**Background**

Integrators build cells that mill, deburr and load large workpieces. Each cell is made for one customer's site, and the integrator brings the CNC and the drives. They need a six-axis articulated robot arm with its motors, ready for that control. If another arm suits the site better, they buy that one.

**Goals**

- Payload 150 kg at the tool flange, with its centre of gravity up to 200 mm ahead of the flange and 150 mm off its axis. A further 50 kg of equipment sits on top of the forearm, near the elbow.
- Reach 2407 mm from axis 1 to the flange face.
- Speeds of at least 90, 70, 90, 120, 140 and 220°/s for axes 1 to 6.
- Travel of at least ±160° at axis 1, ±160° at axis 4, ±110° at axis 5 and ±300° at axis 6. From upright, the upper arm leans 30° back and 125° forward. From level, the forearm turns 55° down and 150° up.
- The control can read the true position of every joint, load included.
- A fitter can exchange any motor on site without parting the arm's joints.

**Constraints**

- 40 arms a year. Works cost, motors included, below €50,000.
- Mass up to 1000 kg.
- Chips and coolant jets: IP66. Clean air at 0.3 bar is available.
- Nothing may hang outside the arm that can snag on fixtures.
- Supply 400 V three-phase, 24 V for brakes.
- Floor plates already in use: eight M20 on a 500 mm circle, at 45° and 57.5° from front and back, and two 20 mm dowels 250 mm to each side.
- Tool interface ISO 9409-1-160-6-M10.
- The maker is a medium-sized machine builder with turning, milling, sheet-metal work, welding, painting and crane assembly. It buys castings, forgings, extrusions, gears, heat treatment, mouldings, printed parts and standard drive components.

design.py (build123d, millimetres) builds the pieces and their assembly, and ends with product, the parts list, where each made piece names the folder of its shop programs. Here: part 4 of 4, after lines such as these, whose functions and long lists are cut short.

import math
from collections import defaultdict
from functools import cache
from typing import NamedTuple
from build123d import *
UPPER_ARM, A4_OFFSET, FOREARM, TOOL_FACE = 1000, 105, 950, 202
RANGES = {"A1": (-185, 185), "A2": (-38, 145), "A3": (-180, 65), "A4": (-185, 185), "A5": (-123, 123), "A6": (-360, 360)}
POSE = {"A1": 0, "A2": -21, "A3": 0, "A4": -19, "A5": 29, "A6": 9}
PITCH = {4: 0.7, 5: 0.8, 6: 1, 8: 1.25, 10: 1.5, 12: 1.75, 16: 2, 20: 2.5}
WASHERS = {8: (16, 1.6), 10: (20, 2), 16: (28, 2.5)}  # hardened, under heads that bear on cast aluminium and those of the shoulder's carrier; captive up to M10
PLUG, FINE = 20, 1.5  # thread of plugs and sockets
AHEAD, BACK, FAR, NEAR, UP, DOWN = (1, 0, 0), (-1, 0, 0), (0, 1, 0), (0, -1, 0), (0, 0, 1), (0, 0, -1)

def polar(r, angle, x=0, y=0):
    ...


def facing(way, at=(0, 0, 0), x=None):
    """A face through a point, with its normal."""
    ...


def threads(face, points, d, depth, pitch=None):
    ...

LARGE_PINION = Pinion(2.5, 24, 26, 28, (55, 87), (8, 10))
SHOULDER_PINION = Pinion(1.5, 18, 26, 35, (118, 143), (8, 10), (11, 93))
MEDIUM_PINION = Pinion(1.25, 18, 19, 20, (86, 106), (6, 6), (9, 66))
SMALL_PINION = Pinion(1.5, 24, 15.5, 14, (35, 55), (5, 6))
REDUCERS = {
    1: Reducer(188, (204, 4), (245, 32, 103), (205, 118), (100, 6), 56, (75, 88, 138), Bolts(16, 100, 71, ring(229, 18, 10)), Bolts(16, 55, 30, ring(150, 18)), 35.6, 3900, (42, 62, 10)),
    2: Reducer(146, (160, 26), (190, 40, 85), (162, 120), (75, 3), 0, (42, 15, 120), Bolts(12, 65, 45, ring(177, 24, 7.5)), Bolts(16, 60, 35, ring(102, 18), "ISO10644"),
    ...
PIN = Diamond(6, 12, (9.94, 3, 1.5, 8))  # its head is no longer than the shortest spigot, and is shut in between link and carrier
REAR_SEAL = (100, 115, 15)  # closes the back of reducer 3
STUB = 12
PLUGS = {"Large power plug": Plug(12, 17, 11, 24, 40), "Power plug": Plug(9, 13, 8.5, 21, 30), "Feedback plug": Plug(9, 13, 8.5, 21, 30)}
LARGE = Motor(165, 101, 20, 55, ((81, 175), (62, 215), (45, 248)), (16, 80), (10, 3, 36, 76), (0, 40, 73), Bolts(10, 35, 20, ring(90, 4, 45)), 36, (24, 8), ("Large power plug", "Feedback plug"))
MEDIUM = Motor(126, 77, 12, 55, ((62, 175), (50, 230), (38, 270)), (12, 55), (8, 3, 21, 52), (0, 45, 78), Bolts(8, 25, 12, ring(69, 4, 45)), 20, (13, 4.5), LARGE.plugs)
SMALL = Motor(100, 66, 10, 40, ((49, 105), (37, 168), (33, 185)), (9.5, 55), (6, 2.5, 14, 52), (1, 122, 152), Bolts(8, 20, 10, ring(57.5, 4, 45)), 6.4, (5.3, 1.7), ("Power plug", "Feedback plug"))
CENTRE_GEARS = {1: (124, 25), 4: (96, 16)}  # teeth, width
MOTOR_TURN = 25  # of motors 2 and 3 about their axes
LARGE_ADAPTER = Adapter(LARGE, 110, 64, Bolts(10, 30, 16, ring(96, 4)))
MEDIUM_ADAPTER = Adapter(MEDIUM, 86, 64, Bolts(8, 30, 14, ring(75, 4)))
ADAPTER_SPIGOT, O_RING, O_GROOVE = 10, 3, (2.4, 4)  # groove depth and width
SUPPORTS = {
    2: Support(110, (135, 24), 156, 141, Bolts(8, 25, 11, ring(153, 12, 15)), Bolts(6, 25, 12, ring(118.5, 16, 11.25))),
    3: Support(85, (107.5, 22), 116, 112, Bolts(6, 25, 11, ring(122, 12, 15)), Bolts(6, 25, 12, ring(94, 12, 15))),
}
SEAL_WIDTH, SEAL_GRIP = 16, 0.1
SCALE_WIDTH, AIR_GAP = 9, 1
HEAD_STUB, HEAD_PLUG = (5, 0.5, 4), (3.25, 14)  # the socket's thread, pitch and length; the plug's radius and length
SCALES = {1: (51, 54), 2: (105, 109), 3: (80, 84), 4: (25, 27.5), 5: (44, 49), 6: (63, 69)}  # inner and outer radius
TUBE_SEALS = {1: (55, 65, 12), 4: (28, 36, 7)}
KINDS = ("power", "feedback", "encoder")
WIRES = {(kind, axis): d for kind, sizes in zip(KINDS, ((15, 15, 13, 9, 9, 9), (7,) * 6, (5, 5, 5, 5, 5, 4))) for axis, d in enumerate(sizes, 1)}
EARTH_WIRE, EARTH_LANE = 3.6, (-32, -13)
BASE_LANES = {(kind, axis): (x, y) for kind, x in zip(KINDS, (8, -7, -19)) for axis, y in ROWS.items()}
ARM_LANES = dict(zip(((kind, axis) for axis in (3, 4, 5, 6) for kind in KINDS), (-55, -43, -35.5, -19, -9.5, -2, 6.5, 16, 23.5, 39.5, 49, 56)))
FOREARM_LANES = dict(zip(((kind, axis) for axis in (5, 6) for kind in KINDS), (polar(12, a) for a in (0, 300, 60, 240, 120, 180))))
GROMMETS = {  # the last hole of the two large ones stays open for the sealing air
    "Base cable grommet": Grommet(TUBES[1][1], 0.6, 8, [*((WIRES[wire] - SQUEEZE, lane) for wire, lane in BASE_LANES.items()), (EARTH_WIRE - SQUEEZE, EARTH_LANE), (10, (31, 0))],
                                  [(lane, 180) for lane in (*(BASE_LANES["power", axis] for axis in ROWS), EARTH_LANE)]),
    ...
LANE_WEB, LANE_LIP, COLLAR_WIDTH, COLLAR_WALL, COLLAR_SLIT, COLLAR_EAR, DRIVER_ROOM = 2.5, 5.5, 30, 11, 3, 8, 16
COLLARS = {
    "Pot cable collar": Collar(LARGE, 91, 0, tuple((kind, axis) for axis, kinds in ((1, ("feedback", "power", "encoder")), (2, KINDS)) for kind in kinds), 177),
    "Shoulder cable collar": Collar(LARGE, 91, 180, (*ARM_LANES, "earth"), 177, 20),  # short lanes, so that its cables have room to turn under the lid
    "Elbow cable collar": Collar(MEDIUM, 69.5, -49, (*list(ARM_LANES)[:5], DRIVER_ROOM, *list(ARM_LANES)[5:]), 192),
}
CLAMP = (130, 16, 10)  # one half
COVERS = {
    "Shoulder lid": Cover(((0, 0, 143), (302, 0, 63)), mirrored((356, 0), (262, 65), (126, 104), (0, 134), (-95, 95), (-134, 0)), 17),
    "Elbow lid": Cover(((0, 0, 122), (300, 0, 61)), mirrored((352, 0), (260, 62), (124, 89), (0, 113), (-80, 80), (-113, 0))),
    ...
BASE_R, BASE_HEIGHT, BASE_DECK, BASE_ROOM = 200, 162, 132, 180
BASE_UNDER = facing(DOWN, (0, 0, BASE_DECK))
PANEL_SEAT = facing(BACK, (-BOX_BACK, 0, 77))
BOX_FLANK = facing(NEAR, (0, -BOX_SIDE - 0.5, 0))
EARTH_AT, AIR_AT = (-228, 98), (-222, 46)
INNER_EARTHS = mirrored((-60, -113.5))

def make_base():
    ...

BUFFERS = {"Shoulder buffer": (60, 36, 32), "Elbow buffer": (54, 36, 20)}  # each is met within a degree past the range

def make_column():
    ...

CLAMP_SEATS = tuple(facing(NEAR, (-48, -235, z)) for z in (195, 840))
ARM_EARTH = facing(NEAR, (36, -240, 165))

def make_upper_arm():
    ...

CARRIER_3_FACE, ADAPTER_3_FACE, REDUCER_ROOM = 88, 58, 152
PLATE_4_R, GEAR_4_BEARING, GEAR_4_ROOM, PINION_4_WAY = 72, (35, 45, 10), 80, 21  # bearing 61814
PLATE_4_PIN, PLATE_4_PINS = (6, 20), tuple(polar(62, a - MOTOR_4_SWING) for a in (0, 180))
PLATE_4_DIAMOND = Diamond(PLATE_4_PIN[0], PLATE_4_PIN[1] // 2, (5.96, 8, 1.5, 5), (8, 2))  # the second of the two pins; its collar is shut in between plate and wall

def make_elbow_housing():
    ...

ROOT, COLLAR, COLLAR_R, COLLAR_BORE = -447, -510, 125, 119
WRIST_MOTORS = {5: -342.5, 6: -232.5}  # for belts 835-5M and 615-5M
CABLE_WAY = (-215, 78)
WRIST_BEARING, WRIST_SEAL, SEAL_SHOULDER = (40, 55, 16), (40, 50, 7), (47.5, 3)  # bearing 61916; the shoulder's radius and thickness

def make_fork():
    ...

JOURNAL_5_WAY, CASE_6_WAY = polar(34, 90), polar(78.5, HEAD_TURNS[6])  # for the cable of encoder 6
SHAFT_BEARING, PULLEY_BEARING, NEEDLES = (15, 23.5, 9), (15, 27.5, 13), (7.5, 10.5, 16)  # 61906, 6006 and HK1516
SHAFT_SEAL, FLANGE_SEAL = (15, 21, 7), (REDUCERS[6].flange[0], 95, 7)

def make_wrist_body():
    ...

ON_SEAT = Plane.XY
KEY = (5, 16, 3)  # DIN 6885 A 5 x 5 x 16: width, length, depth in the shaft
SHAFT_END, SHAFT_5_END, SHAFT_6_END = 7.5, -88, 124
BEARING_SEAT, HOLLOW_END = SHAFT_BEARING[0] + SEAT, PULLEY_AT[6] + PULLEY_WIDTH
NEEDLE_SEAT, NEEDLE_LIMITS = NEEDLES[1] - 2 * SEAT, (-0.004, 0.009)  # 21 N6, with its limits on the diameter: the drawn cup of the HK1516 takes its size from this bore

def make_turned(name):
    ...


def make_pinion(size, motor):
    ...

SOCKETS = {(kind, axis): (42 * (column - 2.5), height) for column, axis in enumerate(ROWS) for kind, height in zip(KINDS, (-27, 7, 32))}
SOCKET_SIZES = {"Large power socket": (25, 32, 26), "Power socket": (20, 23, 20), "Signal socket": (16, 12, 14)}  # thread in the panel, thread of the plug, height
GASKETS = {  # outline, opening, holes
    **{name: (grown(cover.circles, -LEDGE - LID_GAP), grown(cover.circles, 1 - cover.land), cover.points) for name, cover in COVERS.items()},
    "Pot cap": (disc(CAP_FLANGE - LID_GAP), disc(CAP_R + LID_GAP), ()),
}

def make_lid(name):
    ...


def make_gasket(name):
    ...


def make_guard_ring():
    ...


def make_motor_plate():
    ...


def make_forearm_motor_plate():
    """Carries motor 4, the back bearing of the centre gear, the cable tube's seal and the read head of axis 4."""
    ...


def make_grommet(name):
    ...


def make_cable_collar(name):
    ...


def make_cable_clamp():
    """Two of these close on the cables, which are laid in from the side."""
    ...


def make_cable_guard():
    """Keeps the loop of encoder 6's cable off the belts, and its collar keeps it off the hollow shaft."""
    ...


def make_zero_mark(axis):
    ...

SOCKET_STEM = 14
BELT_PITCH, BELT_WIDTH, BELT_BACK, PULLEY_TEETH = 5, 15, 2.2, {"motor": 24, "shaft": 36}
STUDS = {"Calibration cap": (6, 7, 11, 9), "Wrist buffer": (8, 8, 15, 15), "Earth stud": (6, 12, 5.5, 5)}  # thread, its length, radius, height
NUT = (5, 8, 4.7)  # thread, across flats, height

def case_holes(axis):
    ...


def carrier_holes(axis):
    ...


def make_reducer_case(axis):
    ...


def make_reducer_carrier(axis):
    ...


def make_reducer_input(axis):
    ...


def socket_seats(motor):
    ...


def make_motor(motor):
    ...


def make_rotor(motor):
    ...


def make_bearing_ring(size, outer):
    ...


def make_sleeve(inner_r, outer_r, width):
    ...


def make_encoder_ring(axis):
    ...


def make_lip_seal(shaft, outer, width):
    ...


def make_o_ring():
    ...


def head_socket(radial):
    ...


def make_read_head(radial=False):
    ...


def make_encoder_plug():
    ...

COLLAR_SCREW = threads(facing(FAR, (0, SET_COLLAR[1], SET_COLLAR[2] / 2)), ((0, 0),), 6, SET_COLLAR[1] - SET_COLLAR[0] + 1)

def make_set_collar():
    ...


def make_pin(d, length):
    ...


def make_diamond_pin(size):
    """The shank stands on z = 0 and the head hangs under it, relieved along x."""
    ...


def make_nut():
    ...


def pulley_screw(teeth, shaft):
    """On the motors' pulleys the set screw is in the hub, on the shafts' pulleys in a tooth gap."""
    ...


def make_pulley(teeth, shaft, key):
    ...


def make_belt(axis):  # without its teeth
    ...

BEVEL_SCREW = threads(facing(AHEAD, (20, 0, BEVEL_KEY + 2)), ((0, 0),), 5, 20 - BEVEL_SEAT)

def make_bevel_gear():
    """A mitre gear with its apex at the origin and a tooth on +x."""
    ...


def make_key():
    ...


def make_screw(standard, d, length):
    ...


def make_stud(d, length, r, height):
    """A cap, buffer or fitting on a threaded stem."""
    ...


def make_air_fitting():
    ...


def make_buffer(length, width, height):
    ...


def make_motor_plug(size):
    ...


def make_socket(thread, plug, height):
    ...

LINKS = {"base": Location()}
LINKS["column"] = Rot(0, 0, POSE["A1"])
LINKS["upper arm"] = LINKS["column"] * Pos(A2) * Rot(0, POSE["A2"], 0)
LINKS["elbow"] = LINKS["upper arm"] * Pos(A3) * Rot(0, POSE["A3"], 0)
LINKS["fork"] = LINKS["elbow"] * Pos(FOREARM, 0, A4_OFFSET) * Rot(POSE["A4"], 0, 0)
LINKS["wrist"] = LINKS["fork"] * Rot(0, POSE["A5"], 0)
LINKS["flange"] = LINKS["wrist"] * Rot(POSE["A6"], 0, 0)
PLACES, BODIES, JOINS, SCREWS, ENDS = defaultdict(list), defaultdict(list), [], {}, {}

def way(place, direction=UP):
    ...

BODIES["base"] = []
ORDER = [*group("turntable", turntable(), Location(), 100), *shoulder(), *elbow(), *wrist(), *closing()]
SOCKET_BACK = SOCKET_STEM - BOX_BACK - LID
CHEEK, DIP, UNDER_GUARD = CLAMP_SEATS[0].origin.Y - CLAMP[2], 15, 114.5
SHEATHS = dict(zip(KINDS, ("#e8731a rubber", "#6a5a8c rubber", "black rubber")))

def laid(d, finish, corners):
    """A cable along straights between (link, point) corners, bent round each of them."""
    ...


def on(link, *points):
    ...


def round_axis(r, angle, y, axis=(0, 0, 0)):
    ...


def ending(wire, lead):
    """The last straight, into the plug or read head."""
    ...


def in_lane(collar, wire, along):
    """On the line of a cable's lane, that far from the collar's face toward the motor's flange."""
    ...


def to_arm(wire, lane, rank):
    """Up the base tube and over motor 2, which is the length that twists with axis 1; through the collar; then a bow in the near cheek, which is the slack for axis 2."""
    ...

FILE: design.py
def through_collar(wire):
    """Axes 1 and 2: up the base tube, and down through the collar of motor 1 in a loop that twists with axis 1."""
    (x, y), k = BASE_LANES[wire], KINDS.index(wire[0])
    top = in_lane("Pot", wire, COLLAR_WIDTH + (50, 28, 18)[k])
    path = on("column", (x, y, top.Z), top, in_lane("Pot", wire, (-35, -20, -60)[k]))
    if wire[1] == 1:
        return path + on("column", *[(-50, -51, 430)] * (k == 2)) + ending(wire, (55, 45, 25)[k])
    return path + on("column", ((-55, -66, 432), (-60, -94, 455), (-45, -78, 470))[k]) + ending(wire, (60, 50, 25)[k])


def route(wire):
    (kind, axis), k, (x, y) = wire, KINDS.index(wire[0]), BASE_LANES[wire]
    _, side, height = PANEL_SEAT.from_local_coords(SOCKETS[wire])
    path = on("base", (SOCKET_BACK, side, height), (-205, side, height), (x, y, height), (x, y, BASE_DECK + 15))
    if axis < 3:
        return path + through_collar(wire)

    rank, size = 3 * (axis - 3) + k, COLLARS["Elbow cable collar"]
    clamped = [tuple(seat.from_local_coords((ARM_LANES[wire], along, CLAMP[2]))) for seat, along in zip(CLAMP_SEATS, (-30, 25))]
    angle, face = size.lanes[wire] + 90 + MOTOR_TURN, ADAPTER_3_FACE - MEDIUM_ADAPTER.bolts.grip - size.at
    bow = (9 * rank - 122, CHEEK, UPPER_ARM - 40), (9 * rank - 110, CHEEK - 2, UPPER_ARM + 44 - 5 * rank)  # the slack for axis 3
    path += to_arm(wire, (x, y), rank) + on("upper arm", *clamped, *bow) + on("elbow", *(in_lane("Elbow", wire, face - end) for end in (CHEEK - DIP, -116)))
    if axis == 3:
        return path + on("elbow", *[round_axis(95, angle + 10, -80)] * (k == 2)) + ending(wire, (50, 35, 22)[k])
    depth = 10 * rank - 95
    path += on("elbow", round_axis(88, angle, depth))
    if axis == 4:
        return path + on("elbow", (88, depth, (95, 82, 143)[k])) + ending(wire, (40, 28, 100)[k])

    y, z = FOREARM_LANES[wire]
    turned = polar(math.hypot(y, z), math.degrees(math.atan2(z, y)) + POSE["A4"], 0, A4_OFFSET)
    path += on("elbow", (105, depth, 85), (235, *turned)) + on("fork", (ROOT - 15, y, z), (-406, y, z))
    if kind != "encoder":
        return path + ending(wire, WRIST_MOTORS[axis] + 403 - PLUGS["Power plug"].mouth)
    way_x, way_z = CABLE_WAY[0] - 2 - 6 * (axis - 5.5), CABLE_WAY[1]
    path += on("fork", (-406, y - 20, way_z), (way_x, y - 20, way_z), (way_x, -106 if axis == 5 else -UNDER_GUARD, way_z))
    if axis == 5:
        return path + ending(wire, 75)
    x, z = JOURNAL_5_WAY
    loop = on("fork", (-152, -UNDER_GUARD, way_z - 2), (-140, -UNDER_GUARD, -50), (-65, -UNDER_GUARD, -50), round_axis(36, 140, -UNDER_GUARD))  # the slack for axis 5
    return path + loop + on("wrist", round_axis(34, 130, -UNDER_GUARD), (x, -UNDER_GUARD, z), (x, CASE_6_WAY[0] - 2, z), (x, *CASE_6_WAY)) + ending(wire, 20)


def earth_routes():
    """From the first power socket to the base, and from the base to the upper arm, the one link that carries mains cables and no motor."""
    stud = STUDS["Earth stud"]
    (x, y, deck), height = BASE_UNDER.from_local_coords(INNER_EARTHS[0]), PANEL_SEAT.from_local_coords(SOCKETS["power", 1]).Z
    to_base = on("base", (SOCKET_BACK, y, height), (x, y, height), (x, y, deck - stud[3]))
    up = on("base", (x, -y, deck - stud[3]), (x, -y, 115), (*EARTH_LANE, 115), (*EARTH_LANE, deck + 15))
    return to_base, up + to_arm("earth", EARTH_LANE, len(ARM_LANES))[:-1] + on("upper arm", *(tuple(ARM_EARTH.from_local_coords((*polar(away, -35), stud[3] / 2))) for away in (35, stud[2])))


CABLES = [*(laid(d, SHEATHS[wire[0]], route(wire)) for wire, d in WIRES.items()), *(laid(EARTH_WIRE, "#6fae2e rubber", path) for path in earth_routes())]


# ---------------------------------------------------------------- what is made and what is bought
GREY, BLACK, STEEL = "#b6bbc8 paint", "black paint", "steel"
IRON, ALLOY, PLATE, TEMPERED = "ductile iron", "aluminium A356", "aluminium 6061-T6", "alloy steel 42CrMo4"  # the foundry heat treats A356 to T6
MADE = {
    "Base": (IRON, BLACK), "Column": (IRON, GREY), "Upper arm": (IRON, GREY), "Elbow housing": (ALLOY, GREY), "Fork": (ALLOY, GREY), "Wrist body": (ALLOY, BLACK),
    **{name: (PLATE, BLACK if name in ("Bottom lid", "Connector panel") else GREY) for name in COVERS}, "Pot cap": (PLATE, BLACK),
    **{name + " gasket": ("foam", "black rubber") for name in GASKETS},  # closed-cell nitrile sponge
    **{name: ("rubber NBR", "black rubber") for name in GROMMETS},
    **{name: (PLATE, "aluminium") for name in ("Large motor adapter", "Medium motor adapter", "Base cable tube", "Forearm cable tube", "Motor plate", "Forearm motor plate", "Quill")},
    **{name: ("steel C45", GREY) for name in ("Shoulder bearing housing", "Elbow bearing housing")},
    **{name: (TEMPERED, STEEL) for name in ("Shoulder journal", "Elbow journal", "Wrist journal", "Hollow shaft", "Roll shaft")},
    **{name: ("case-hardening steel 16MnCr5", STEEL) for name in ("Tilt shaft", "Large pinion", "Shoulder pinion", "Medium pinion", "Small pinion")},
    **{name: ("PA12", "black plastic") for name in ("Cable clamp", "Cable guard", *COLLARS)},
    "Tool flange": ("steel C45", "#303032 paint"), "Guard ring": (PLATE, "#c9c8d0 paint"),
    "Centring ring": ("stainless steel 304", "stainless steel"),
    "Zero mark 4": ("stainless steel 304", "stainless steel"), "Zero mark 5": ("stainless steel 304", "stainless steel"),
}
BEARINGS = {"Shoulder bearing": ("61844-2RS", (SUPPORTS[2].journal, *SUPPORTS[2].bearing), 2800), "Elbow bearing": ("61834-2RS", (SUPPORTS[3].journal, *SUPPORTS[3].bearing), 1850),
            "Wrist bearing": ("61916-2RS", WRIST_BEARING, 400), "Shaft bearing": ("61906-2RS", SHAFT_BEARING, 50), "Pulley bearing": ("6006-2RS", PULLEY_BEARING, 120),
            "Centre gear bearing": ("61814", GEAR_4_BEARING, 140)}
SEALS = {"Base tube seal": TUBE_SEALS[1], "Forearm tube seal": TUBE_SEALS[4], "Wrist seal": WRIST_SEAL, "Hollow shaft seal": SHAFT_SEAL, "Flange seal": FLANGE_SEAL, "Reducer 3 seal": REAR_SEAL,
         "Shoulder seal": (SUPPORTS[2].journal, SUPPORTS[2].bearing[0], SEAL_WIDTH), "Elbow seal": (SUPPORTS[3].journal, SUPPORTS[3].bearing[0], SEAL_WIDTH)}
MOTORS = {"Large": (LARGE, 3700, 24, 50), "Medium": (MEDIUM, 3800, 13.5, 24), "Small": (SMALL, 4800, 5.6, 8)}  # rated rpm, rated A, brake N m
CASE_FINISH = {1: "#55575a paint", 4: "#55575a paint", 6: "#9a9a9e paint"}
EFFICIENCY, PEAK = 0.85, 2.5
SPEEDS = {1: 105, 2: 80, 3: 100, 4: 140, 5: 160, 6: 250}


def female(*groups):
    return [{"male": False, "d": h.d, "pitch": h.pitch, "from": list(h.face.from_local_coords((x, y, 0))), "to": list(h.face.from_local_coords((x, y, -h.depth)))}
            for h in groups if h.kind == "tap" for x, y in h.points]


def male(d, pitch, length, face=Plane.XY):
    return [{"male": True, "d": d, "pitch": pitch, "from": list(face.origin), "to": list(face.offset(-length).origin)}]


def buy(name, finish, grams, material=STEEL, threads=()):
    return {"bought": name, "finish": finish, "material": material, "grams": grams, **({"threads": threads} if threads else {})}


def bought():
    pieces = {}
    for axis, size in REDUCERS.items():
        name = f"{'hollow ' * bool(size.hollow)}cycloidal reducer {size.rated} N m, {size.ratio:.4g}:1, with main bearings and output seal"
        pieces[f"Reducer {axis} case"] = buy(name, CASE_FINISH.get(axis, "stainless steel"), size.kg[0] * 1000, threads=female(*case_holes(axis)))
        pieces[f"Reducer {axis} carrier"] = buy(name, "blackened steel", size.kg[1] * 1000, threads=female(*carrier_holes(axis)))
        pieces[f"Reducer {axis} input"] = buy(name, STEEL, size.kg[2] * 1000)
        pieces[f"Encoder ring {axis}"] = buy(f"magnetic encoder ring {2 * SCALES[axis][0]:g} x {2 * SCALES[axis][1]:g} x {SCALE_WIDTH}", "stainless steel", round(0.22 * (SCALES[axis][1] ** 2 - SCALES[axis][0] ** 2)))
    for size, (motor, rpm, amps, brake) in MOTORS.items():
        name = f"servo motor 400 V {motor.torque * rpm / 9550:.1f} kW, {motor.torque} N m at {rpm} rpm and {amps} A, with 24 V brake {brake} N m, shaft seal, thermistor and absolute encoder"
        pieces[size + " motor"] = buy(name, "#2b2d31 paint", motor.kg[0] * 1000, "aluminium", [t for seat, plug in zip(socket_seats(motor), motor.plugs) for t in male(2 * PLUGS[plug].stub, 1, STUB, seat.offset(STUB))])
        pieces[size + " motor rotor"] = buy(name, STEEL, motor.kg[1] * 1000)
    for name, (number, _, grams) in BEARINGS.items():
        pieces[name + " inner ring"], pieces[name + " outer ring"] = (buy(f"ball bearing {number}", STEEL, grams * share) for share in (0.4, 0.6))
    for name, (shaft, outer, width) in SEALS.items():
        pieces[name] = buy(f"radial shaft seal {2 * shaft:g} x {2 * outer:g} x {width} FKM", "black rubber", round(shaft * (outer - shaft) * width / 130), "rubber FKM")
    for name, (standard, d, length) in SCREWS.items():
        pieces[name] = {"bought": f"{standard} M{d}x{length}", "finish": "zinc steel" if name.startswith("Bright") else "blackened steel"}
        if standard == "ISO10644":
            pieces[name] = buy(f"cap screw M{d}x{length} 12.9 with " + ("captive hardened washer, ISO 10644" if d < 16 else "loose hardened washer"), "blackened steel", round(d * d * (length + 18) / 160), threads=male(d, PITCH[d], length - WASHERS[d][1]))
    for name, teeth, shaft, grams in (("Motor pulley", "motor", SMALL.shaft[0], 140), ("Roll pulley", "shaft", SHAFT_BEARING[0], 215), ("Tilt pulley", "shaft", SHAFT_END, 285)):
        pieces[name] = buy(f"HTD pulley {PULLEY_TEETH[teeth]}-5M-15, bore {2 * shaft:g}", "blackened steel", grams, threads=female(pulley_screw(PULLEY_TEETH[teeth], shaft)))
    plug_nut = {name: female(threads(ON_SEAT.offset(STUB), ((0, 0),), 2 * size.stub, STUB - 2, 1)) for name, size in PLUGS.items()}
    socket_stem = {name: male(size[0], FINE, SOCKET_STEM) for name, size in SOCKET_SIZES.items()}
    stem = {name: male(d, PITCH[d], length) for name, (d, length, *_) in STUDS.items()}
    return pieces | {
        "Belt 5": buy("high-power toothed belt HTD 835-5M-15", "black rubber", 50, "rubber CR"),
        "Belt 6": buy("high-power toothed belt HTD 615-5M-15", "black rubber", 40, "rubber CR"),
        "Bevel gear": buy("mitre gear module 2, 25 teeth, hardened", STEEL, 190, threads=female(BEVEL_SCREW)),
        "Needle bearing": buy("needle bearing HK1516-2RS", STEEL, 15),
        "Key": buy("parallel key DIN 6885 A 5x5x16", STEEL, 3),
        "O-ring": {"bought": f"ORING {int(2 * (LARGE_ADAPTER.spigot - O_GROOVE[0]))}x{O_RING}", "material": "rubber NBR"},
        **{name: buy(f"absolute magnetic encoder read head 5 V 0.2 A, M5 socket {where}", "#1f4e8c plastic", 15, "aluminium", male(*HEAD_STUB, head_socket(where == "at its end")))
           for name, where in (("Read head", "on top"), ("Flat read head", "at its end"))},
        "Encoder plug": buy("M5 plug, keyed, 4 poles", "black plastic", 3, "brass", female(threads(facing(DOWN, (0, 0, 0.5 - HEAD_STUB[2])), ((0, 0),), HEAD_STUB[0], HEAD_STUB[2] - 0.5, HEAD_STUB[1]))),
        "Large power plug": buy("angled motor plug with gland, keyed, 6 poles, 630 V 70 A", "nickel", 220, "zinc", plug_nut["Large power plug"]),
        "Power plug": buy("angled motor plug with gland, keyed, 8 poles, 630 V 30 A", "nickel", 110, "zinc", plug_nut["Power plug"]),
        "Feedback plug": buy("angled signal plug with gland, keyed, 12 poles", "nickel", 100, "zinc", plug_nut["Feedback plug"]),
        "Large power socket": buy("M32 panel socket with O-ring and clip-in crimp insert, keyed, 6 poles, 630 V 70 A", "nickel", 110, "zinc", socket_stem["Large power socket"]),
        "Power socket": buy("M23 panel socket with O-ring and clip-in crimp insert, keyed, 8 poles, 630 V 30 A", "nickel", 55, "zinc", socket_stem["Power socket"]),
        "Signal socket": buy("M12 panel socket with O-ring and clip-in crimp insert, keyed, 12 poles", "nickel", 25, "zinc", socket_stem["Signal socket"]),
        **{name: buy(f"diamond locating pin, hardened and ground, shank {size.d} u6 x {size.shank}, head {size.head[0]} x {size.head[1]}" + ", with collar" * bool(size.collar), STEEL, grams)
           for name, size, grams in (("Diamond pin", PIN, 4), ("Small diamond pin", PLATE_4_DIAMOND, 4))},
        "Small dowel pin": {"bought": "ISO2338 {}x{}".format(*PLATE_4_PIN), "finish": STEEL},
        "Nut": {"bought": f"ISO4032 M{NUT[0]}", "finish": "zinc steel"},
        "Set collar": buy("set collar DIN 705 A 15", "blackened steel", 28, threads=female(COLLAR_SCREW)),
        "Screw plug": buy("screw plug DIN 906 M20x1.5", "zinc steel", 20, threads=male(PLUG, FINE, 10)),
        **{name: buy("polyurethane stop pad {} x {} x {} on a steel back".format(*size), "#7a1e1c plastic", round(size[0] * (1.5 + size[2] / 30))) for name, size in BUFFERS.items()},
        "Wrist buffer": buy("polyurethane buffer 30 x 15, M8", "#7a1e1c plastic", 20, "TPU", stem["Wrist buffer"]),
        "Calibration cap": buy("screw-in protection cap M6", "#e6ea78 plastic", 6, "PA6", stem["Calibration cap"]),
        "Earth stud": buy("earth terminal screw M6 with captive serrated washer", "zinc steel", 6, threads=stem["Earth stud"]),
        "Air fitting": buy("push-in air fitting M10x1", "brass", 20, "brass", male(10, 1, 8)),
    }


def hinge(name, on, moves, place, direction=UP, **more):
    return {"name": name, "type": "hinge", "on": on, "moves": moves, "at": list(place.position), "axis": list(way(place, direction)), **more}


def joints():
    links, along = list(LINKS), (UP, FAR, FAR, AHEAD, FAR, AHEAD)
    seats = (Pos(0, 0, 200), Location(), Location(), Pos(ROOT - 40, 0, 0), Location(), Pos(150, 0, 0))
    main = [hinge(name, on, moves, LINKS[moves] * seat, axis, range=[end - POSE[name] for end in RANGES[name]]) for name, on, moves, axis, seat in zip(RANGES, links, links[1:], along, seats)]
    return main + [
        hinge("gear 1", "column", "gear 1", PLACES["Reducer 1 input"][0], DOWN), hinge("rotor 1", "column", "rotor 1", PLACES["Large motor"][0]),
        hinge("rotor 2", "column", "rotor 2", PLACES["Large motor"][1]), hinge("rotor 3", "elbow", "rotor 3", PLACES["Medium motor"][0]),
        hinge("gear 4", "elbow", "gear 4", PLACES["Reducer 4 input"][0], DOWN), hinge("rotor 4", "elbow", "rotor 4", PLACES["Small motor"][0]),
        hinge("tilt shaft", "fork", "tilt shaft", PLACES["Tilt shaft"][0], DOWN), hinge("rotor 5", "fork", "rotor 5", PLACES["Small motor"][2]),
        hinge("roll shaft", "wrist", "roll shaft", PLACES["Roll shaft"][0]), hinge("hollow shaft", "wrist", "hollow shaft", PLACES["Hollow shaft"][0], DOWN),
        hinge("rotor 6", "fork", "rotor 6", PLACES["Small motor"][1]),
    ]


FIRST_STAGE = {1: CENTRE_GEARS[1][0] / LARGE_PINION.teeth, 2: 1, 3: 1, 4: CENTRE_GEARS[4][0] / SMALL_PINION.teeth, **dict.fromkeys((5, 6), PULLEY_TEETH["shaft"] / PULLEY_TEETH["motor"])}
INPUTS = {1: "gear 1", 2: "rotor 2", 3: "rotor 3", 4: "gear 4", 5: "tilt shaft", 6: "roll shaft"}
DRIVEN_BY = {1: ("Large", 1), 2: ("Large", 2), 3: ("Medium", 1), 4: ("Small", 1), 5: ("Small", 3), 6: ("Small", 2)}


def couples():
    return [
        *({"follows": INPUTS[axis], "drive": f"A{axis}", "ratio": size.ratio if axis == 6 else -size.ratio, "between": [f"Reducer {axis} input-1", f"Reducer {axis} {'case' if axis == 5 else 'carrier'}-1"], "unit": True} for axis, size in REDUCERS.items()),
        {"follows": "rotor 1", "drive": "gear 1", "ratio": -FIRST_STAGE[1], "between": ["Large pinion-1", "Reducer 1 input-1"]},
        {"follows": "rotor 4", "drive": "gear 4", "ratio": -FIRST_STAGE[4], "between": ["Small pinion-1", "Reducer 4 input-1"]},
        {"follows": "rotor 5", "drive": "tilt shaft", "between": ["Motor pulley-2", "Tilt pulley-1"], "belt": "Belt 5-1"},
        {"follows": "hollow shaft", "drive": "roll shaft", "ratio": 1, "between": ["Bevel gear-2", "Bevel gear-1"]},
        # motor 6 also turns 1.5 degrees for each degree of axis 5, which the control adds
        {"follows": "rotor 6", "drive": "hollow shaft", "between": ["Motor pulley-1", "Roll pulley-1"], "belt": "Belt 6-1"},
    ]


def drive(axis):
    """The lesser of what the reducer is rated for and what the motor gives through the gearing."""
    size, number = DRIVEN_BY[axis]
    rated = min(REDUCERS[axis].rated, round(MOTORS[size][0].torque * FIRST_STAGE[axis] * REDUCERS[axis].ratio * EFFICIENCY, -1))
    return {"joint": f"A{axis}", "by": [f"{size} motor-{number}", f"{size} motor rotor-{number}"], "rated": rated, "peak": PEAK * rated, "speed": SPEEDS[axis], "brake": True, **({"with": "A5"} if axis == 6 else {})}


def placed(name, piece):
    return [place * piece for place in PLACES[name]]


if __name__ == "__main__":
    assembly = Compound(children=[
        *placed("Column", make_column()),  # Column
        *placed("Base tube seal", make_lip_seal(*SEALS["Base tube seal"])),  # Base tube seal
        *placed("Reducer 1 case", make_reducer_case(1)),  # Reducer 1 case
        *placed("Reducer 1 carrier", make_reducer_carrier(1)),  # Reducer 1 carrier
        *placed("Reducer 1 input", make_reducer_input(1)),  # Reducer 1 input
        *placed("Base", make_base()),  # Base
        *placed("Diamond pin", make_diamond_pin(PIN)),  # Diamond pin
        *placed("Small diamond pin", make_diamond_pin(PLATE_4_DIAMOND)),  # Small diamond pin
        *placed("Base cable tube", make_turned("Base cable tube")),  # Base cable tube
        *placed("Encoder ring 1", make_encoder_ring(1)),  # Encoder ring 1
        *placed("Base cable grommet", make_grommet("Base cable grommet")),  # Base cable grommet
        *placed("Earth stud", make_stud(*STUDS["Earth stud"])),  # Earth stud
        *placed("Bottom lid gasket", make_gasket("Bottom lid")),  # Bottom lid gasket
        *placed("Bottom lid", make_lid("Bottom lid")),  # Bottom lid
        *placed("Read head", make_read_head()),  # Read head
        *placed("Flat read head", make_read_head(radial=True)),  # Flat read head
        *placed("Encoder plug", make_encoder_plug()),  # Encoder plug
        *placed("Large motor adapter", make_turned("Large motor adapter")),  # Large motor adapter
        *placed("O-ring", make_o_ring()),  # O-ring
        *placed("Large motor", make_motor(LARGE)),  # Large motor
        *placed("Large motor rotor", make_rotor(LARGE)),  # Large motor rotor
        *placed("Large pinion", make_pinion(LARGE_PINION, LARGE)),  # Large pinion
        *placed("Shoulder pinion", make_pinion(SHOULDER_PINION, LARGE)),  # Shoulder pinion
        *placed("Large power plug", make_motor_plug(PLUGS["Large power plug"])),  # Large power plug
        *placed("Power plug", make_motor_plug(PLUGS["Power plug"])),  # Power plug
        *placed("Feedback plug", make_motor_plug(PLUGS["Feedback plug"])),  # Feedback plug
        *placed("Pot cable collar", make_cable_collar("Pot cable collar")),  # Pot cable collar
        *placed("Shoulder cable collar", make_cable_collar("Shoulder cable collar")),  # Shoulder cable collar
        *placed("Elbow cable collar", make_cable_collar("Elbow cable collar")),  # Elbow cable collar
        *placed("Nut", make_nut()),  # Nut
        *placed("Reducer 2 case", make_reducer_case(2)),  # Reducer 2 case
        *placed("Reducer 2 carrier", make_reducer_carrier(2)),  # Reducer 2 carrier
        *placed("Reducer 2 input", make_reducer_input(2)),  # Reducer 2 input
        *placed("Guard ring", make_guard_ring()),  # Guard ring
        *placed("Shoulder bearing housing", make_turned("Shoulder bearing housing")),  # Shoulder bearing housing
        *placed("Shoulder bearing inner ring", make_bearing_ring(BEARINGS["Shoulder bearing"][1], False)),  # Shoulder bearing inner ring
        *placed("Shoulder bearing outer ring", make_bearing_ring(BEARINGS["Shoulder bearing"][1], True)),  # Shoulder bearing outer ring
        *placed("Shoulder seal", make_lip_seal(*SEALS["Shoulder seal"])),  # Shoulder seal
        *placed("Shoulder buffer", make_buffer(*BUFFERS["Shoulder buffer"])),  # Shoulder buffer
        *placed("Screw plug", make_screw("DIN906", PLUG, 10)),  # Screw plug
        *placed("Upper arm", make_upper_arm()),  # Upper arm
        *placed("Shoulder journal", make_turned("Shoulder journal")),  # Shoulder journal
        *placed("Encoder ring 2", make_encoder_ring(2)),  # Encoder ring 2
        *placed("Cable clamp", make_cable_clamp()),  # Cable clamp
        *placed("Elbow housing", make_elbow_housing()),  # Elbow housing
        *placed("Forearm motor plate", make_forearm_motor_plate()),  # Forearm motor plate
        *placed("Small dowel pin", make_pin(*PLATE_4_PIN)),  # Small dowel pin
        *placed("Centre gear bearing inner ring", make_bearing_ring(BEARINGS["Centre gear bearing"][1], False)),  # Centre gear bearing inner ring
        *placed("Centre gear bearing outer ring", make_bearing_ring(BEARINGS["Centre gear bearing"][1], True)),  # Centre gear bearing outer ring
        *placed("Small motor", make_motor(SMALL)),  # Small motor
        *placed("Small motor rotor", make_rotor(SMALL)),  # Small motor rotor
        *placed("Small pinion", make_pinion(SMALL_PINION, SMALL)),  # Small pinion
        *placed("Forearm tube seal", make_lip_seal(*SEALS["Forearm tube seal"])),  # Forearm tube seal
        *placed("Medium motor adapter", make_turned("Medium motor adapter")),  # Medium motor adapter
        *placed("Elbow bearing housing", make_turned("Elbow bearing housing")),  # Elbow bearing housing
        *placed("Elbow bearing inner ring", make_bearing_ring(BEARINGS["Elbow bearing"][1], False)),  # Elbow bearing inner ring
        *placed("Elbow bearing outer ring", make_bearing_ring(BEARINGS["Elbow bearing"][1], True)),  # Elbow bearing outer ring
        *placed("Elbow seal", make_lip_seal(*SEALS["Elbow seal"])),  # Elbow seal
        *placed("Calibration cap", make_stud(*STUDS["Calibration cap"])),  # Calibration cap
        *placed("Elbow buffer", make_buffer(*BUFFERS["Elbow buffer"])),  # Elbow buffer
        *placed("Reducer 3 case", make_reducer_case(3)),  # Reducer 3 case
        *placed("Reducer 3 carrier", make_reducer_carrier(3)),  # Reducer 3 carrier
        *placed("Reducer 3 input", make_reducer_input(3)),  # Reducer 3 input
        *placed("Reducer 3 seal", make_lip_seal(*SEALS["Reducer 3 seal"])),  # Reducer 3 seal
        *placed("Medium motor", make_motor(MEDIUM)),  # Medium motor
        *placed("Medium motor rotor", make_rotor(MEDIUM)),  # Medium motor rotor
        *placed("Medium pinion", make_pinion(MEDIUM_PINION, MEDIUM)),  # Medium pinion
        *placed("Elbow journal", make_turned("Elbow journal")),  # Elbow journal
        *placed("Encoder ring 3", make_encoder_ring(3)),  # Encoder ring 3
        *placed("Reducer 4 case", make_reducer_case(4)),  # Reducer 4 case
        *placed("Reducer 4 carrier", make_reducer_carrier(4)),  # Reducer 4 carrier
        *placed("Reducer 4 input", make_reducer_input(4)),  # Reducer 4 input
        *placed("Forearm cable tube", make_turned("Forearm cable tube")),  # Forearm cable tube
        *placed("Encoder ring 4", make_encoder_ring(4)),  # Encoder ring 4
        *placed("Forearm cable grommet", make_grommet("Forearm cable grommet")),  # Forearm cable grommet
        *placed("Fork", make_fork()),  # Fork
        *placed("Quill", make_turned("Quill")),  # Quill
        *placed("Shaft bearing inner ring", make_bearing_ring(BEARINGS["Shaft bearing"][1], False)),  # Shaft bearing inner ring
        *placed("Shaft bearing outer ring", make_bearing_ring(BEARINGS["Shaft bearing"][1], True)),  # Shaft bearing outer ring
        *placed("Roll shaft", make_turned("Roll shaft")),  # Roll shaft
        *placed("Key", make_key()),  # Key
        *placed("Bevel gear", make_bevel_gear()),  # Bevel gear
        *placed("Wrist body", make_wrist_body()),  # Wrist body
        *placed("Wrist cable grommet", make_grommet("Wrist cable grommet")),  # Wrist cable grommet
        *placed("Reducer 6 case", make_reducer_case(6)),  # Reducer 6 case
        *placed("Reducer 6 carrier", make_reducer_carrier(6)),  # Reducer 6 carrier
        *placed("Reducer 6 input", make_reducer_input(6)),  # Reducer 6 input
        *placed("Encoder ring 6", make_encoder_ring(6)),  # Encoder ring 6
        *placed("Tool flange", make_turned("Tool flange")),  # Tool flange
        *placed("Centring ring", make_turned("Centring ring")),  # Centring ring
        *placed("Flange seal", make_lip_seal(*SEALS["Flange seal"])),  # Flange seal
        *placed("Reducer 5 case", make_reducer_case(5)),  # Reducer 5 case
        *placed("Reducer 5 carrier", make_reducer_carrier(5)),  # Reducer 5 carrier
        *placed("Reducer 5 input", make_reducer_input(5)),  # Reducer 5 input
        *placed("Tilt shaft", make_turned("Tilt shaft")),  # Tilt shaft
        *placed("Set collar", make_set_collar()),  # Set collar
        *placed("Wrist journal", make_turned("Wrist journal")),  # Wrist journal
        *placed("Encoder ring 5", make_encoder_ring(5)),  # Encoder ring 5
        *placed("Hollow shaft", make_turned("Hollow shaft")),  # Hollow shaft
        *placed("Hollow shaft seal", make_lip_seal(*SEALS["Hollow shaft seal"])),  # Hollow shaft seal
        *placed("Pulley bearing inner ring", make_bearing_ring(BEARINGS["Pulley bearing"][1], False)),  # Pulley bearing inner ring
        *placed("Pulley bearing outer ring", make_bearing_ring(BEARINGS["Pulley bearing"][1], True)),  # Pulley bearing outer ring
        *placed("Needle bearing", make_sleeve(*NEEDLES)),  # Needle bearing
        *placed("Wrist buffer", make_stud(*STUDS["Wrist buffer"])),  # Wrist buffer
        *placed("Wrist seal", make_lip_seal(*SEALS["Wrist seal"])),  # Wrist seal
        *placed("Wrist bearing inner ring", make_bearing_ring(BEARINGS["Wrist bearing"][1], False)),  # Wrist bearing inner ring
        *placed("Wrist bearing outer ring", make_bearing_ring(BEARINGS["Wrist bearing"][1], True)),  # Wrist bearing outer ring
        *placed("Cable guard", make_cable_guard()),  # Cable guard
        *placed("Roll pulley", make_pulley(PULLEY_TEETH["shaft"], SHAFT_BEARING[0], (KEY[0], KEY[0] - KEY[2]))),  # Roll pulley
        *placed("Tilt pulley", make_pulley(PULLEY_TEETH["shaft"], SHAFT_END, (KEY[0], KEY[0] - KEY[2]))),  # Tilt pulley
        *placed("Motor plate", make_motor_plate()),  # Motor plate
        *placed("Motor pulley", make_pulley(PULLEY_TEETH["motor"], SMALL.shaft[0], SMALL.key)),  # Motor pulley
        *placed("Belt 6", make_belt(6)),  # Belt 6
        *placed("Belt 5", make_belt(5)),  # Belt 5
        *placed("Pot lid", make_lid("Pot lid")),  # Pot lid
        *placed("Pot cap gasket", make_gasket("Pot cap")),  # Pot cap gasket
        *placed("Pot cap", make_turned("Pot cap")),  # Pot cap
        *placed("Connector panel gasket", make_gasket("Connector panel")),  # Connector panel gasket
        *placed("Connector panel", make_lid("Connector panel")),  # Connector panel
        *placed("Large power socket", make_socket(*SOCKET_SIZES["Large power socket"])),  # Large power socket
        *placed("Power socket", make_socket(*SOCKET_SIZES["Power socket"])),  # Power socket
        *placed("Signal socket", make_socket(*SOCKET_SIZES["Signal socket"])),  # Signal socket
        *placed("Air fitting", make_air_fitting()),  # Air fitting
        *placed("Pot lid gasket", make_gasket("Pot lid")),  # Pot lid gasket
        *placed("Shoulder lid gasket", make_gasket("Shoulder lid")),  # Shoulder lid gasket
        *placed("Shoulder lid", make_lid("Shoulder lid")),  # Shoulder lid
        *placed("Elbow lid gasket", make_gasket("Elbow lid")),  # Elbow lid gasket
        *placed("Elbow lid", make_lid("Elbow lid")),  # Elbow lid
        *placed("Hatch gasket", make_gasket("Hatch")),  # Hatch gasket
        *placed("Hatch", make_lid("Hatch")),  # Hatch
        *placed("Side lid gasket", make_gasket("Side lid")),  # Side lid gasket
        *placed("Side lid", make_lid("Side lid")),  # Side lid
        *placed("Rear lid gasket", make_gasket("Rear lid")),  # Rear lid gasket
        *placed("Rear lid", make_lid("Rear lid")),  # Rear lid
        *placed("Belt cover gasket", make_gasket("Belt cover")),  # Belt cover gasket
        *placed("Belt cover", make_lid("Belt cover")),  # Belt cover
        *placed("Motor lid gasket", make_gasket("Motor lid")),  # Motor lid gasket
        *placed("Motor lid", make_lid("Motor lid")),  # Motor lid
        *placed("Elbow top lid gasket", make_gasket("Elbow top lid")),  # Elbow top lid gasket
        *placed("Elbow top lid", make_lid("Elbow top lid")),  # Elbow top lid
        *placed("Fork top lid gasket", make_gasket("Fork top lid")),  # Fork top lid gasket
        *placed("Fork top lid", make_lid("Fork top lid")),  # Fork top lid
        *placed("Zero mark 4", make_zero_mark(4)),  # Zero mark 4
        *placed("Zero mark 5", make_zero_mark(5)),  # Zero mark 5
        *placed("Cap screw M16x100", make_screw(*SCREWS["Cap screw M16x100"])),  # Cap screw M16x100
        *placed("Cap screw M16x55", make_screw(*SCREWS["Cap screw M16x55"])),  # Cap screw M16x55
        *placed("Cap screw M6x20", make_screw(*SCREWS["Cap screw M6x20"])),  # Cap screw M6x20
        *placed("Countersunk screw M5x14", make_screw(*SCREWS["Countersunk screw M5x14"])),  # Countersunk screw M5x14
        *placed("Cap screw M4x16", make_screw(*SCREWS["Cap screw M4x16"])),  # Cap screw M4x16
        *placed("Cap screw M10x30", make_screw(*SCREWS["Cap screw M10x30"])),  # Cap screw M10x30
        *placed("Set screw M8x10", make_screw(*SCREWS["Set screw M8x10"])),  # Set screw M8x10
        *placed("Cap screw M5x25", make_screw(*SCREWS["Cap screw M5x25"])),  # Cap screw M5x25
        *placed("Cap screw M10x35", make_screw(*SCREWS["Cap screw M10x35"])),  # Cap screw M10x35
        *placed("Cap screw M12x65", make_screw(*SCREWS["Cap screw M12x65"])),  # Cap screw M12x65
        *placed("Set screw M8x35", make_screw(*SCREWS["Set screw M8x35"])),  # Set screw M8x35
        *placed("Cap screw M8x25", make_screw(*SCREWS["Cap screw M8x25"])),  # Cap screw M8x25
        *placed("Countersunk screw M6x16", make_screw(*SCREWS["Countersunk screw M6x16"])),  # Countersunk screw M6x16
        *placed("Washer screw M16x60", make_screw(*SCREWS["Washer screw M16x60"])),  # Washer screw M16x60
        *placed("Cap screw M6x25", make_screw(*SCREWS["Cap screw M6x25"])),  # Cap screw M6x25
        *placed("Cap screw M5x30", make_screw(*SCREWS["Cap screw M5x30"])),  # Cap screw M5x30
        *placed("Countersunk screw M6x25", make_screw(*SCREWS["Countersunk screw M6x25"])),  # Countersunk screw M6x25
        *placed("Set screw M5x6", make_screw(*SCREWS["Set screw M5x6"])),  # Set screw M5x6
        *placed("Cap screw M8x20", make_screw(*SCREWS["Cap screw M8x20"])),  # Cap screw M8x20
        *placed("Cap screw M8x30", make_screw(*SCREWS["Cap screw M8x30"])),  # Cap screw M8x30
        *placed("Cap screw M12x60", make_screw(*SCREWS["Cap screw M12x60"])),  # Cap screw M12x60
        *placed("Cap screw M12x130", make_screw(*SCREWS["Cap screw M12x130"])),  # Cap screw M12x130
        *placed("Set screw M6x6", make_screw(*SCREWS["Set screw M6x6"])),  # Set screw M6x6
        *placed("Cap screw M8x45", make_screw(*SCREWS["Cap screw M8x45"])),  # Cap screw M8x45
        *placed("Cap screw M4x12", make_screw(*SCREWS["Cap screw M4x12"])),  # Cap screw M4x12
        *placed("Washer screw M10x40", make_screw(*SCREWS["Washer screw M10x40"])),  # Washer screw M10x40
        *placed("Set screw M5x5", make_screw(*SCREWS["Set screw M5x5"])),  # Set screw M5x5
        *placed("Cap screw M6x60", make_screw(*SCREWS["Cap screw M6x60"])),  # Cap screw M6x60
        *placed("Bright cap screw M8x25", make_screw(*SCREWS["Bright cap screw M8x25"])),  # Bright cap screw M8x25
        *placed("Cap screw M8x35", make_screw(*SCREWS["Cap screw M8x35"])),  # Cap screw M8x35
        *placed("Washer screw M8x45", make_screw(*SCREWS["Washer screw M8x45"])),  # Washer screw M8x45
        *placed("Cap screw M5x55", make_screw(*SCREWS["Cap screw M5x55"])),  # Cap screw M5x55
        *placed("Cap screw M4x30", make_screw(*SCREWS["Cap screw M4x30"])),  # Cap screw M4x30
        *placed("Set screw M5x8", make_screw(*SCREWS["Set screw M5x8"])),  # Set screw M5x8
        *placed("Set screw M4x5", make_screw(*SCREWS["Set screw M4x5"])),  # Set screw M4x5
        *placed("Cap screw M5x20", make_screw(*SCREWS["Cap screw M5x20"])),  # Cap screw M5x20
        *placed("Cap screw M5x16", make_screw(*SCREWS["Cap screw M5x16"])),  # Cap screw M5x16
        *placed("Countersunk screw M4x10", make_screw(*SCREWS["Countersunk screw M4x10"])),  # Countersunk screw M4x10
        *placed("Countersunk screw M4x16", make_screw(*SCREWS["Countersunk screw M4x16"])),  # Countersunk screw M4x16
    ])

    product = {
        "name": "Six-axis robot, 150 kg, 2407 mm",
        "yearly": 40,
        "pieces": {name: {"folder": name.lower().replace(" ", "_"), "material": material, "finish": finish} for name, (material, finish) in MADE.items()} | bought(),
        "bodies": dict(BODIES),
        "joins": JOINS,
        "joints": joints(),  # the control keeps the ranges; buffers stand behind axis 2 leaning back, axis 3 folding down and both ends of axis 5
        "couples": couples(),
        "drives": [drive(axis) for axis in REDUCERS],
        "tools": [{"on": "Tool flange-1", "at": list((LINKS["flange"] * Pos(TOOL_FACE, 0, 0)).position), "payload_kg": 150}],
        # Rails, all from the cabinet through the base panel: 400 V three-phase from six drives, 24 V 6 A for the brakes, 5 V 3 A for the encoders.
        # Motors 1 and 2 (1.5 N m/A, 24 A, 60 A peak): 4 x 4 + 2 x 1 mm2. Motor 3 (1.5 N m/A, 13.5 A, 34 A peak): 4 x 2.5 + 2 x 1 mm2. Motors 4 to 6 (1.15 N m/A, 5.6 A, 14 A peak): 4 x 1 + 2 x 0.5 mm2.
        # At its axis's top speed each motor induces 345 V at most. All cables are PUR robot cable for 360 degrees of twist a metre; axes 1 and 4 twist 0.55 m of them or more.
        # Each power cable carries its motor's earth and the pair from its drive's brake output; each feedback cable goes to its drive's first encoder input, each read head's cable to the second.
        # The fuses and the two-channel stop circuit are in the cabinet; it takes the torque off all drives and drops the brakes, and each motor's thermistor trips its drive.
        "cables": CABLES,
        "order": ORDER,
        "show": [
            {"move": {"A1": -50, "A2": 62, "A3": -8, "A4": 19, "A5": 28, "A6": -9}, "seconds": 1.5},
            {"move": {"A2": 72, "A3": -4, "A5": 14, "A6": 81}, "seconds": 0.7},
            {"move": {"A2": 25, "A3": -15, "A5": 70}, "seconds": 0.9},
            {"move": {"A1": 140, "A2": 45, "A3": -40, "A4": 110, "A5": -75, "A6": -200}, "seconds": 2.4},
            {"move": {"A1": 0, "A2": 0, "A3": 0, "A4": 0, "A5": 0, "A6": 0}, "seconds": 1.8},
        ],
        "stands": False,
        "mounted": ["Base-1"],  # to floor or ceiling, by the buyer's eight M20 bolts and two dowels
        "tolerances": {"Hollow shaft": {"features": [{"at": [0, 0, HOLLOW_END - NEEDLES[2] / 2], "size": list(NEEDLE_LIMITS)}]}},
        "spec": {
            "grams": 885000,
            "volts": 400,
            "ip": 66,
            "mates": [["Tool flange-1", "PCD 160"], ["Base-1", "PCD 500"]],
            "flows": [{"of": "air", "bar": 0.3, "bore": 4, "in": list(BOX_FLANK.offset(20).from_local_coords(AIR_AT)), "out": list((LINKS["fork"] * Pos(-120, -135, 45)).position)}],  # sealing air, up to the belt room
            "loads": [{"on": "Tool flange-1", "newtons": 1470, "way": [0, 0, -1]}, {"on": "Elbow housing-1", "newtons": 490, "way": [0, 0, -1]}],
        },
    }
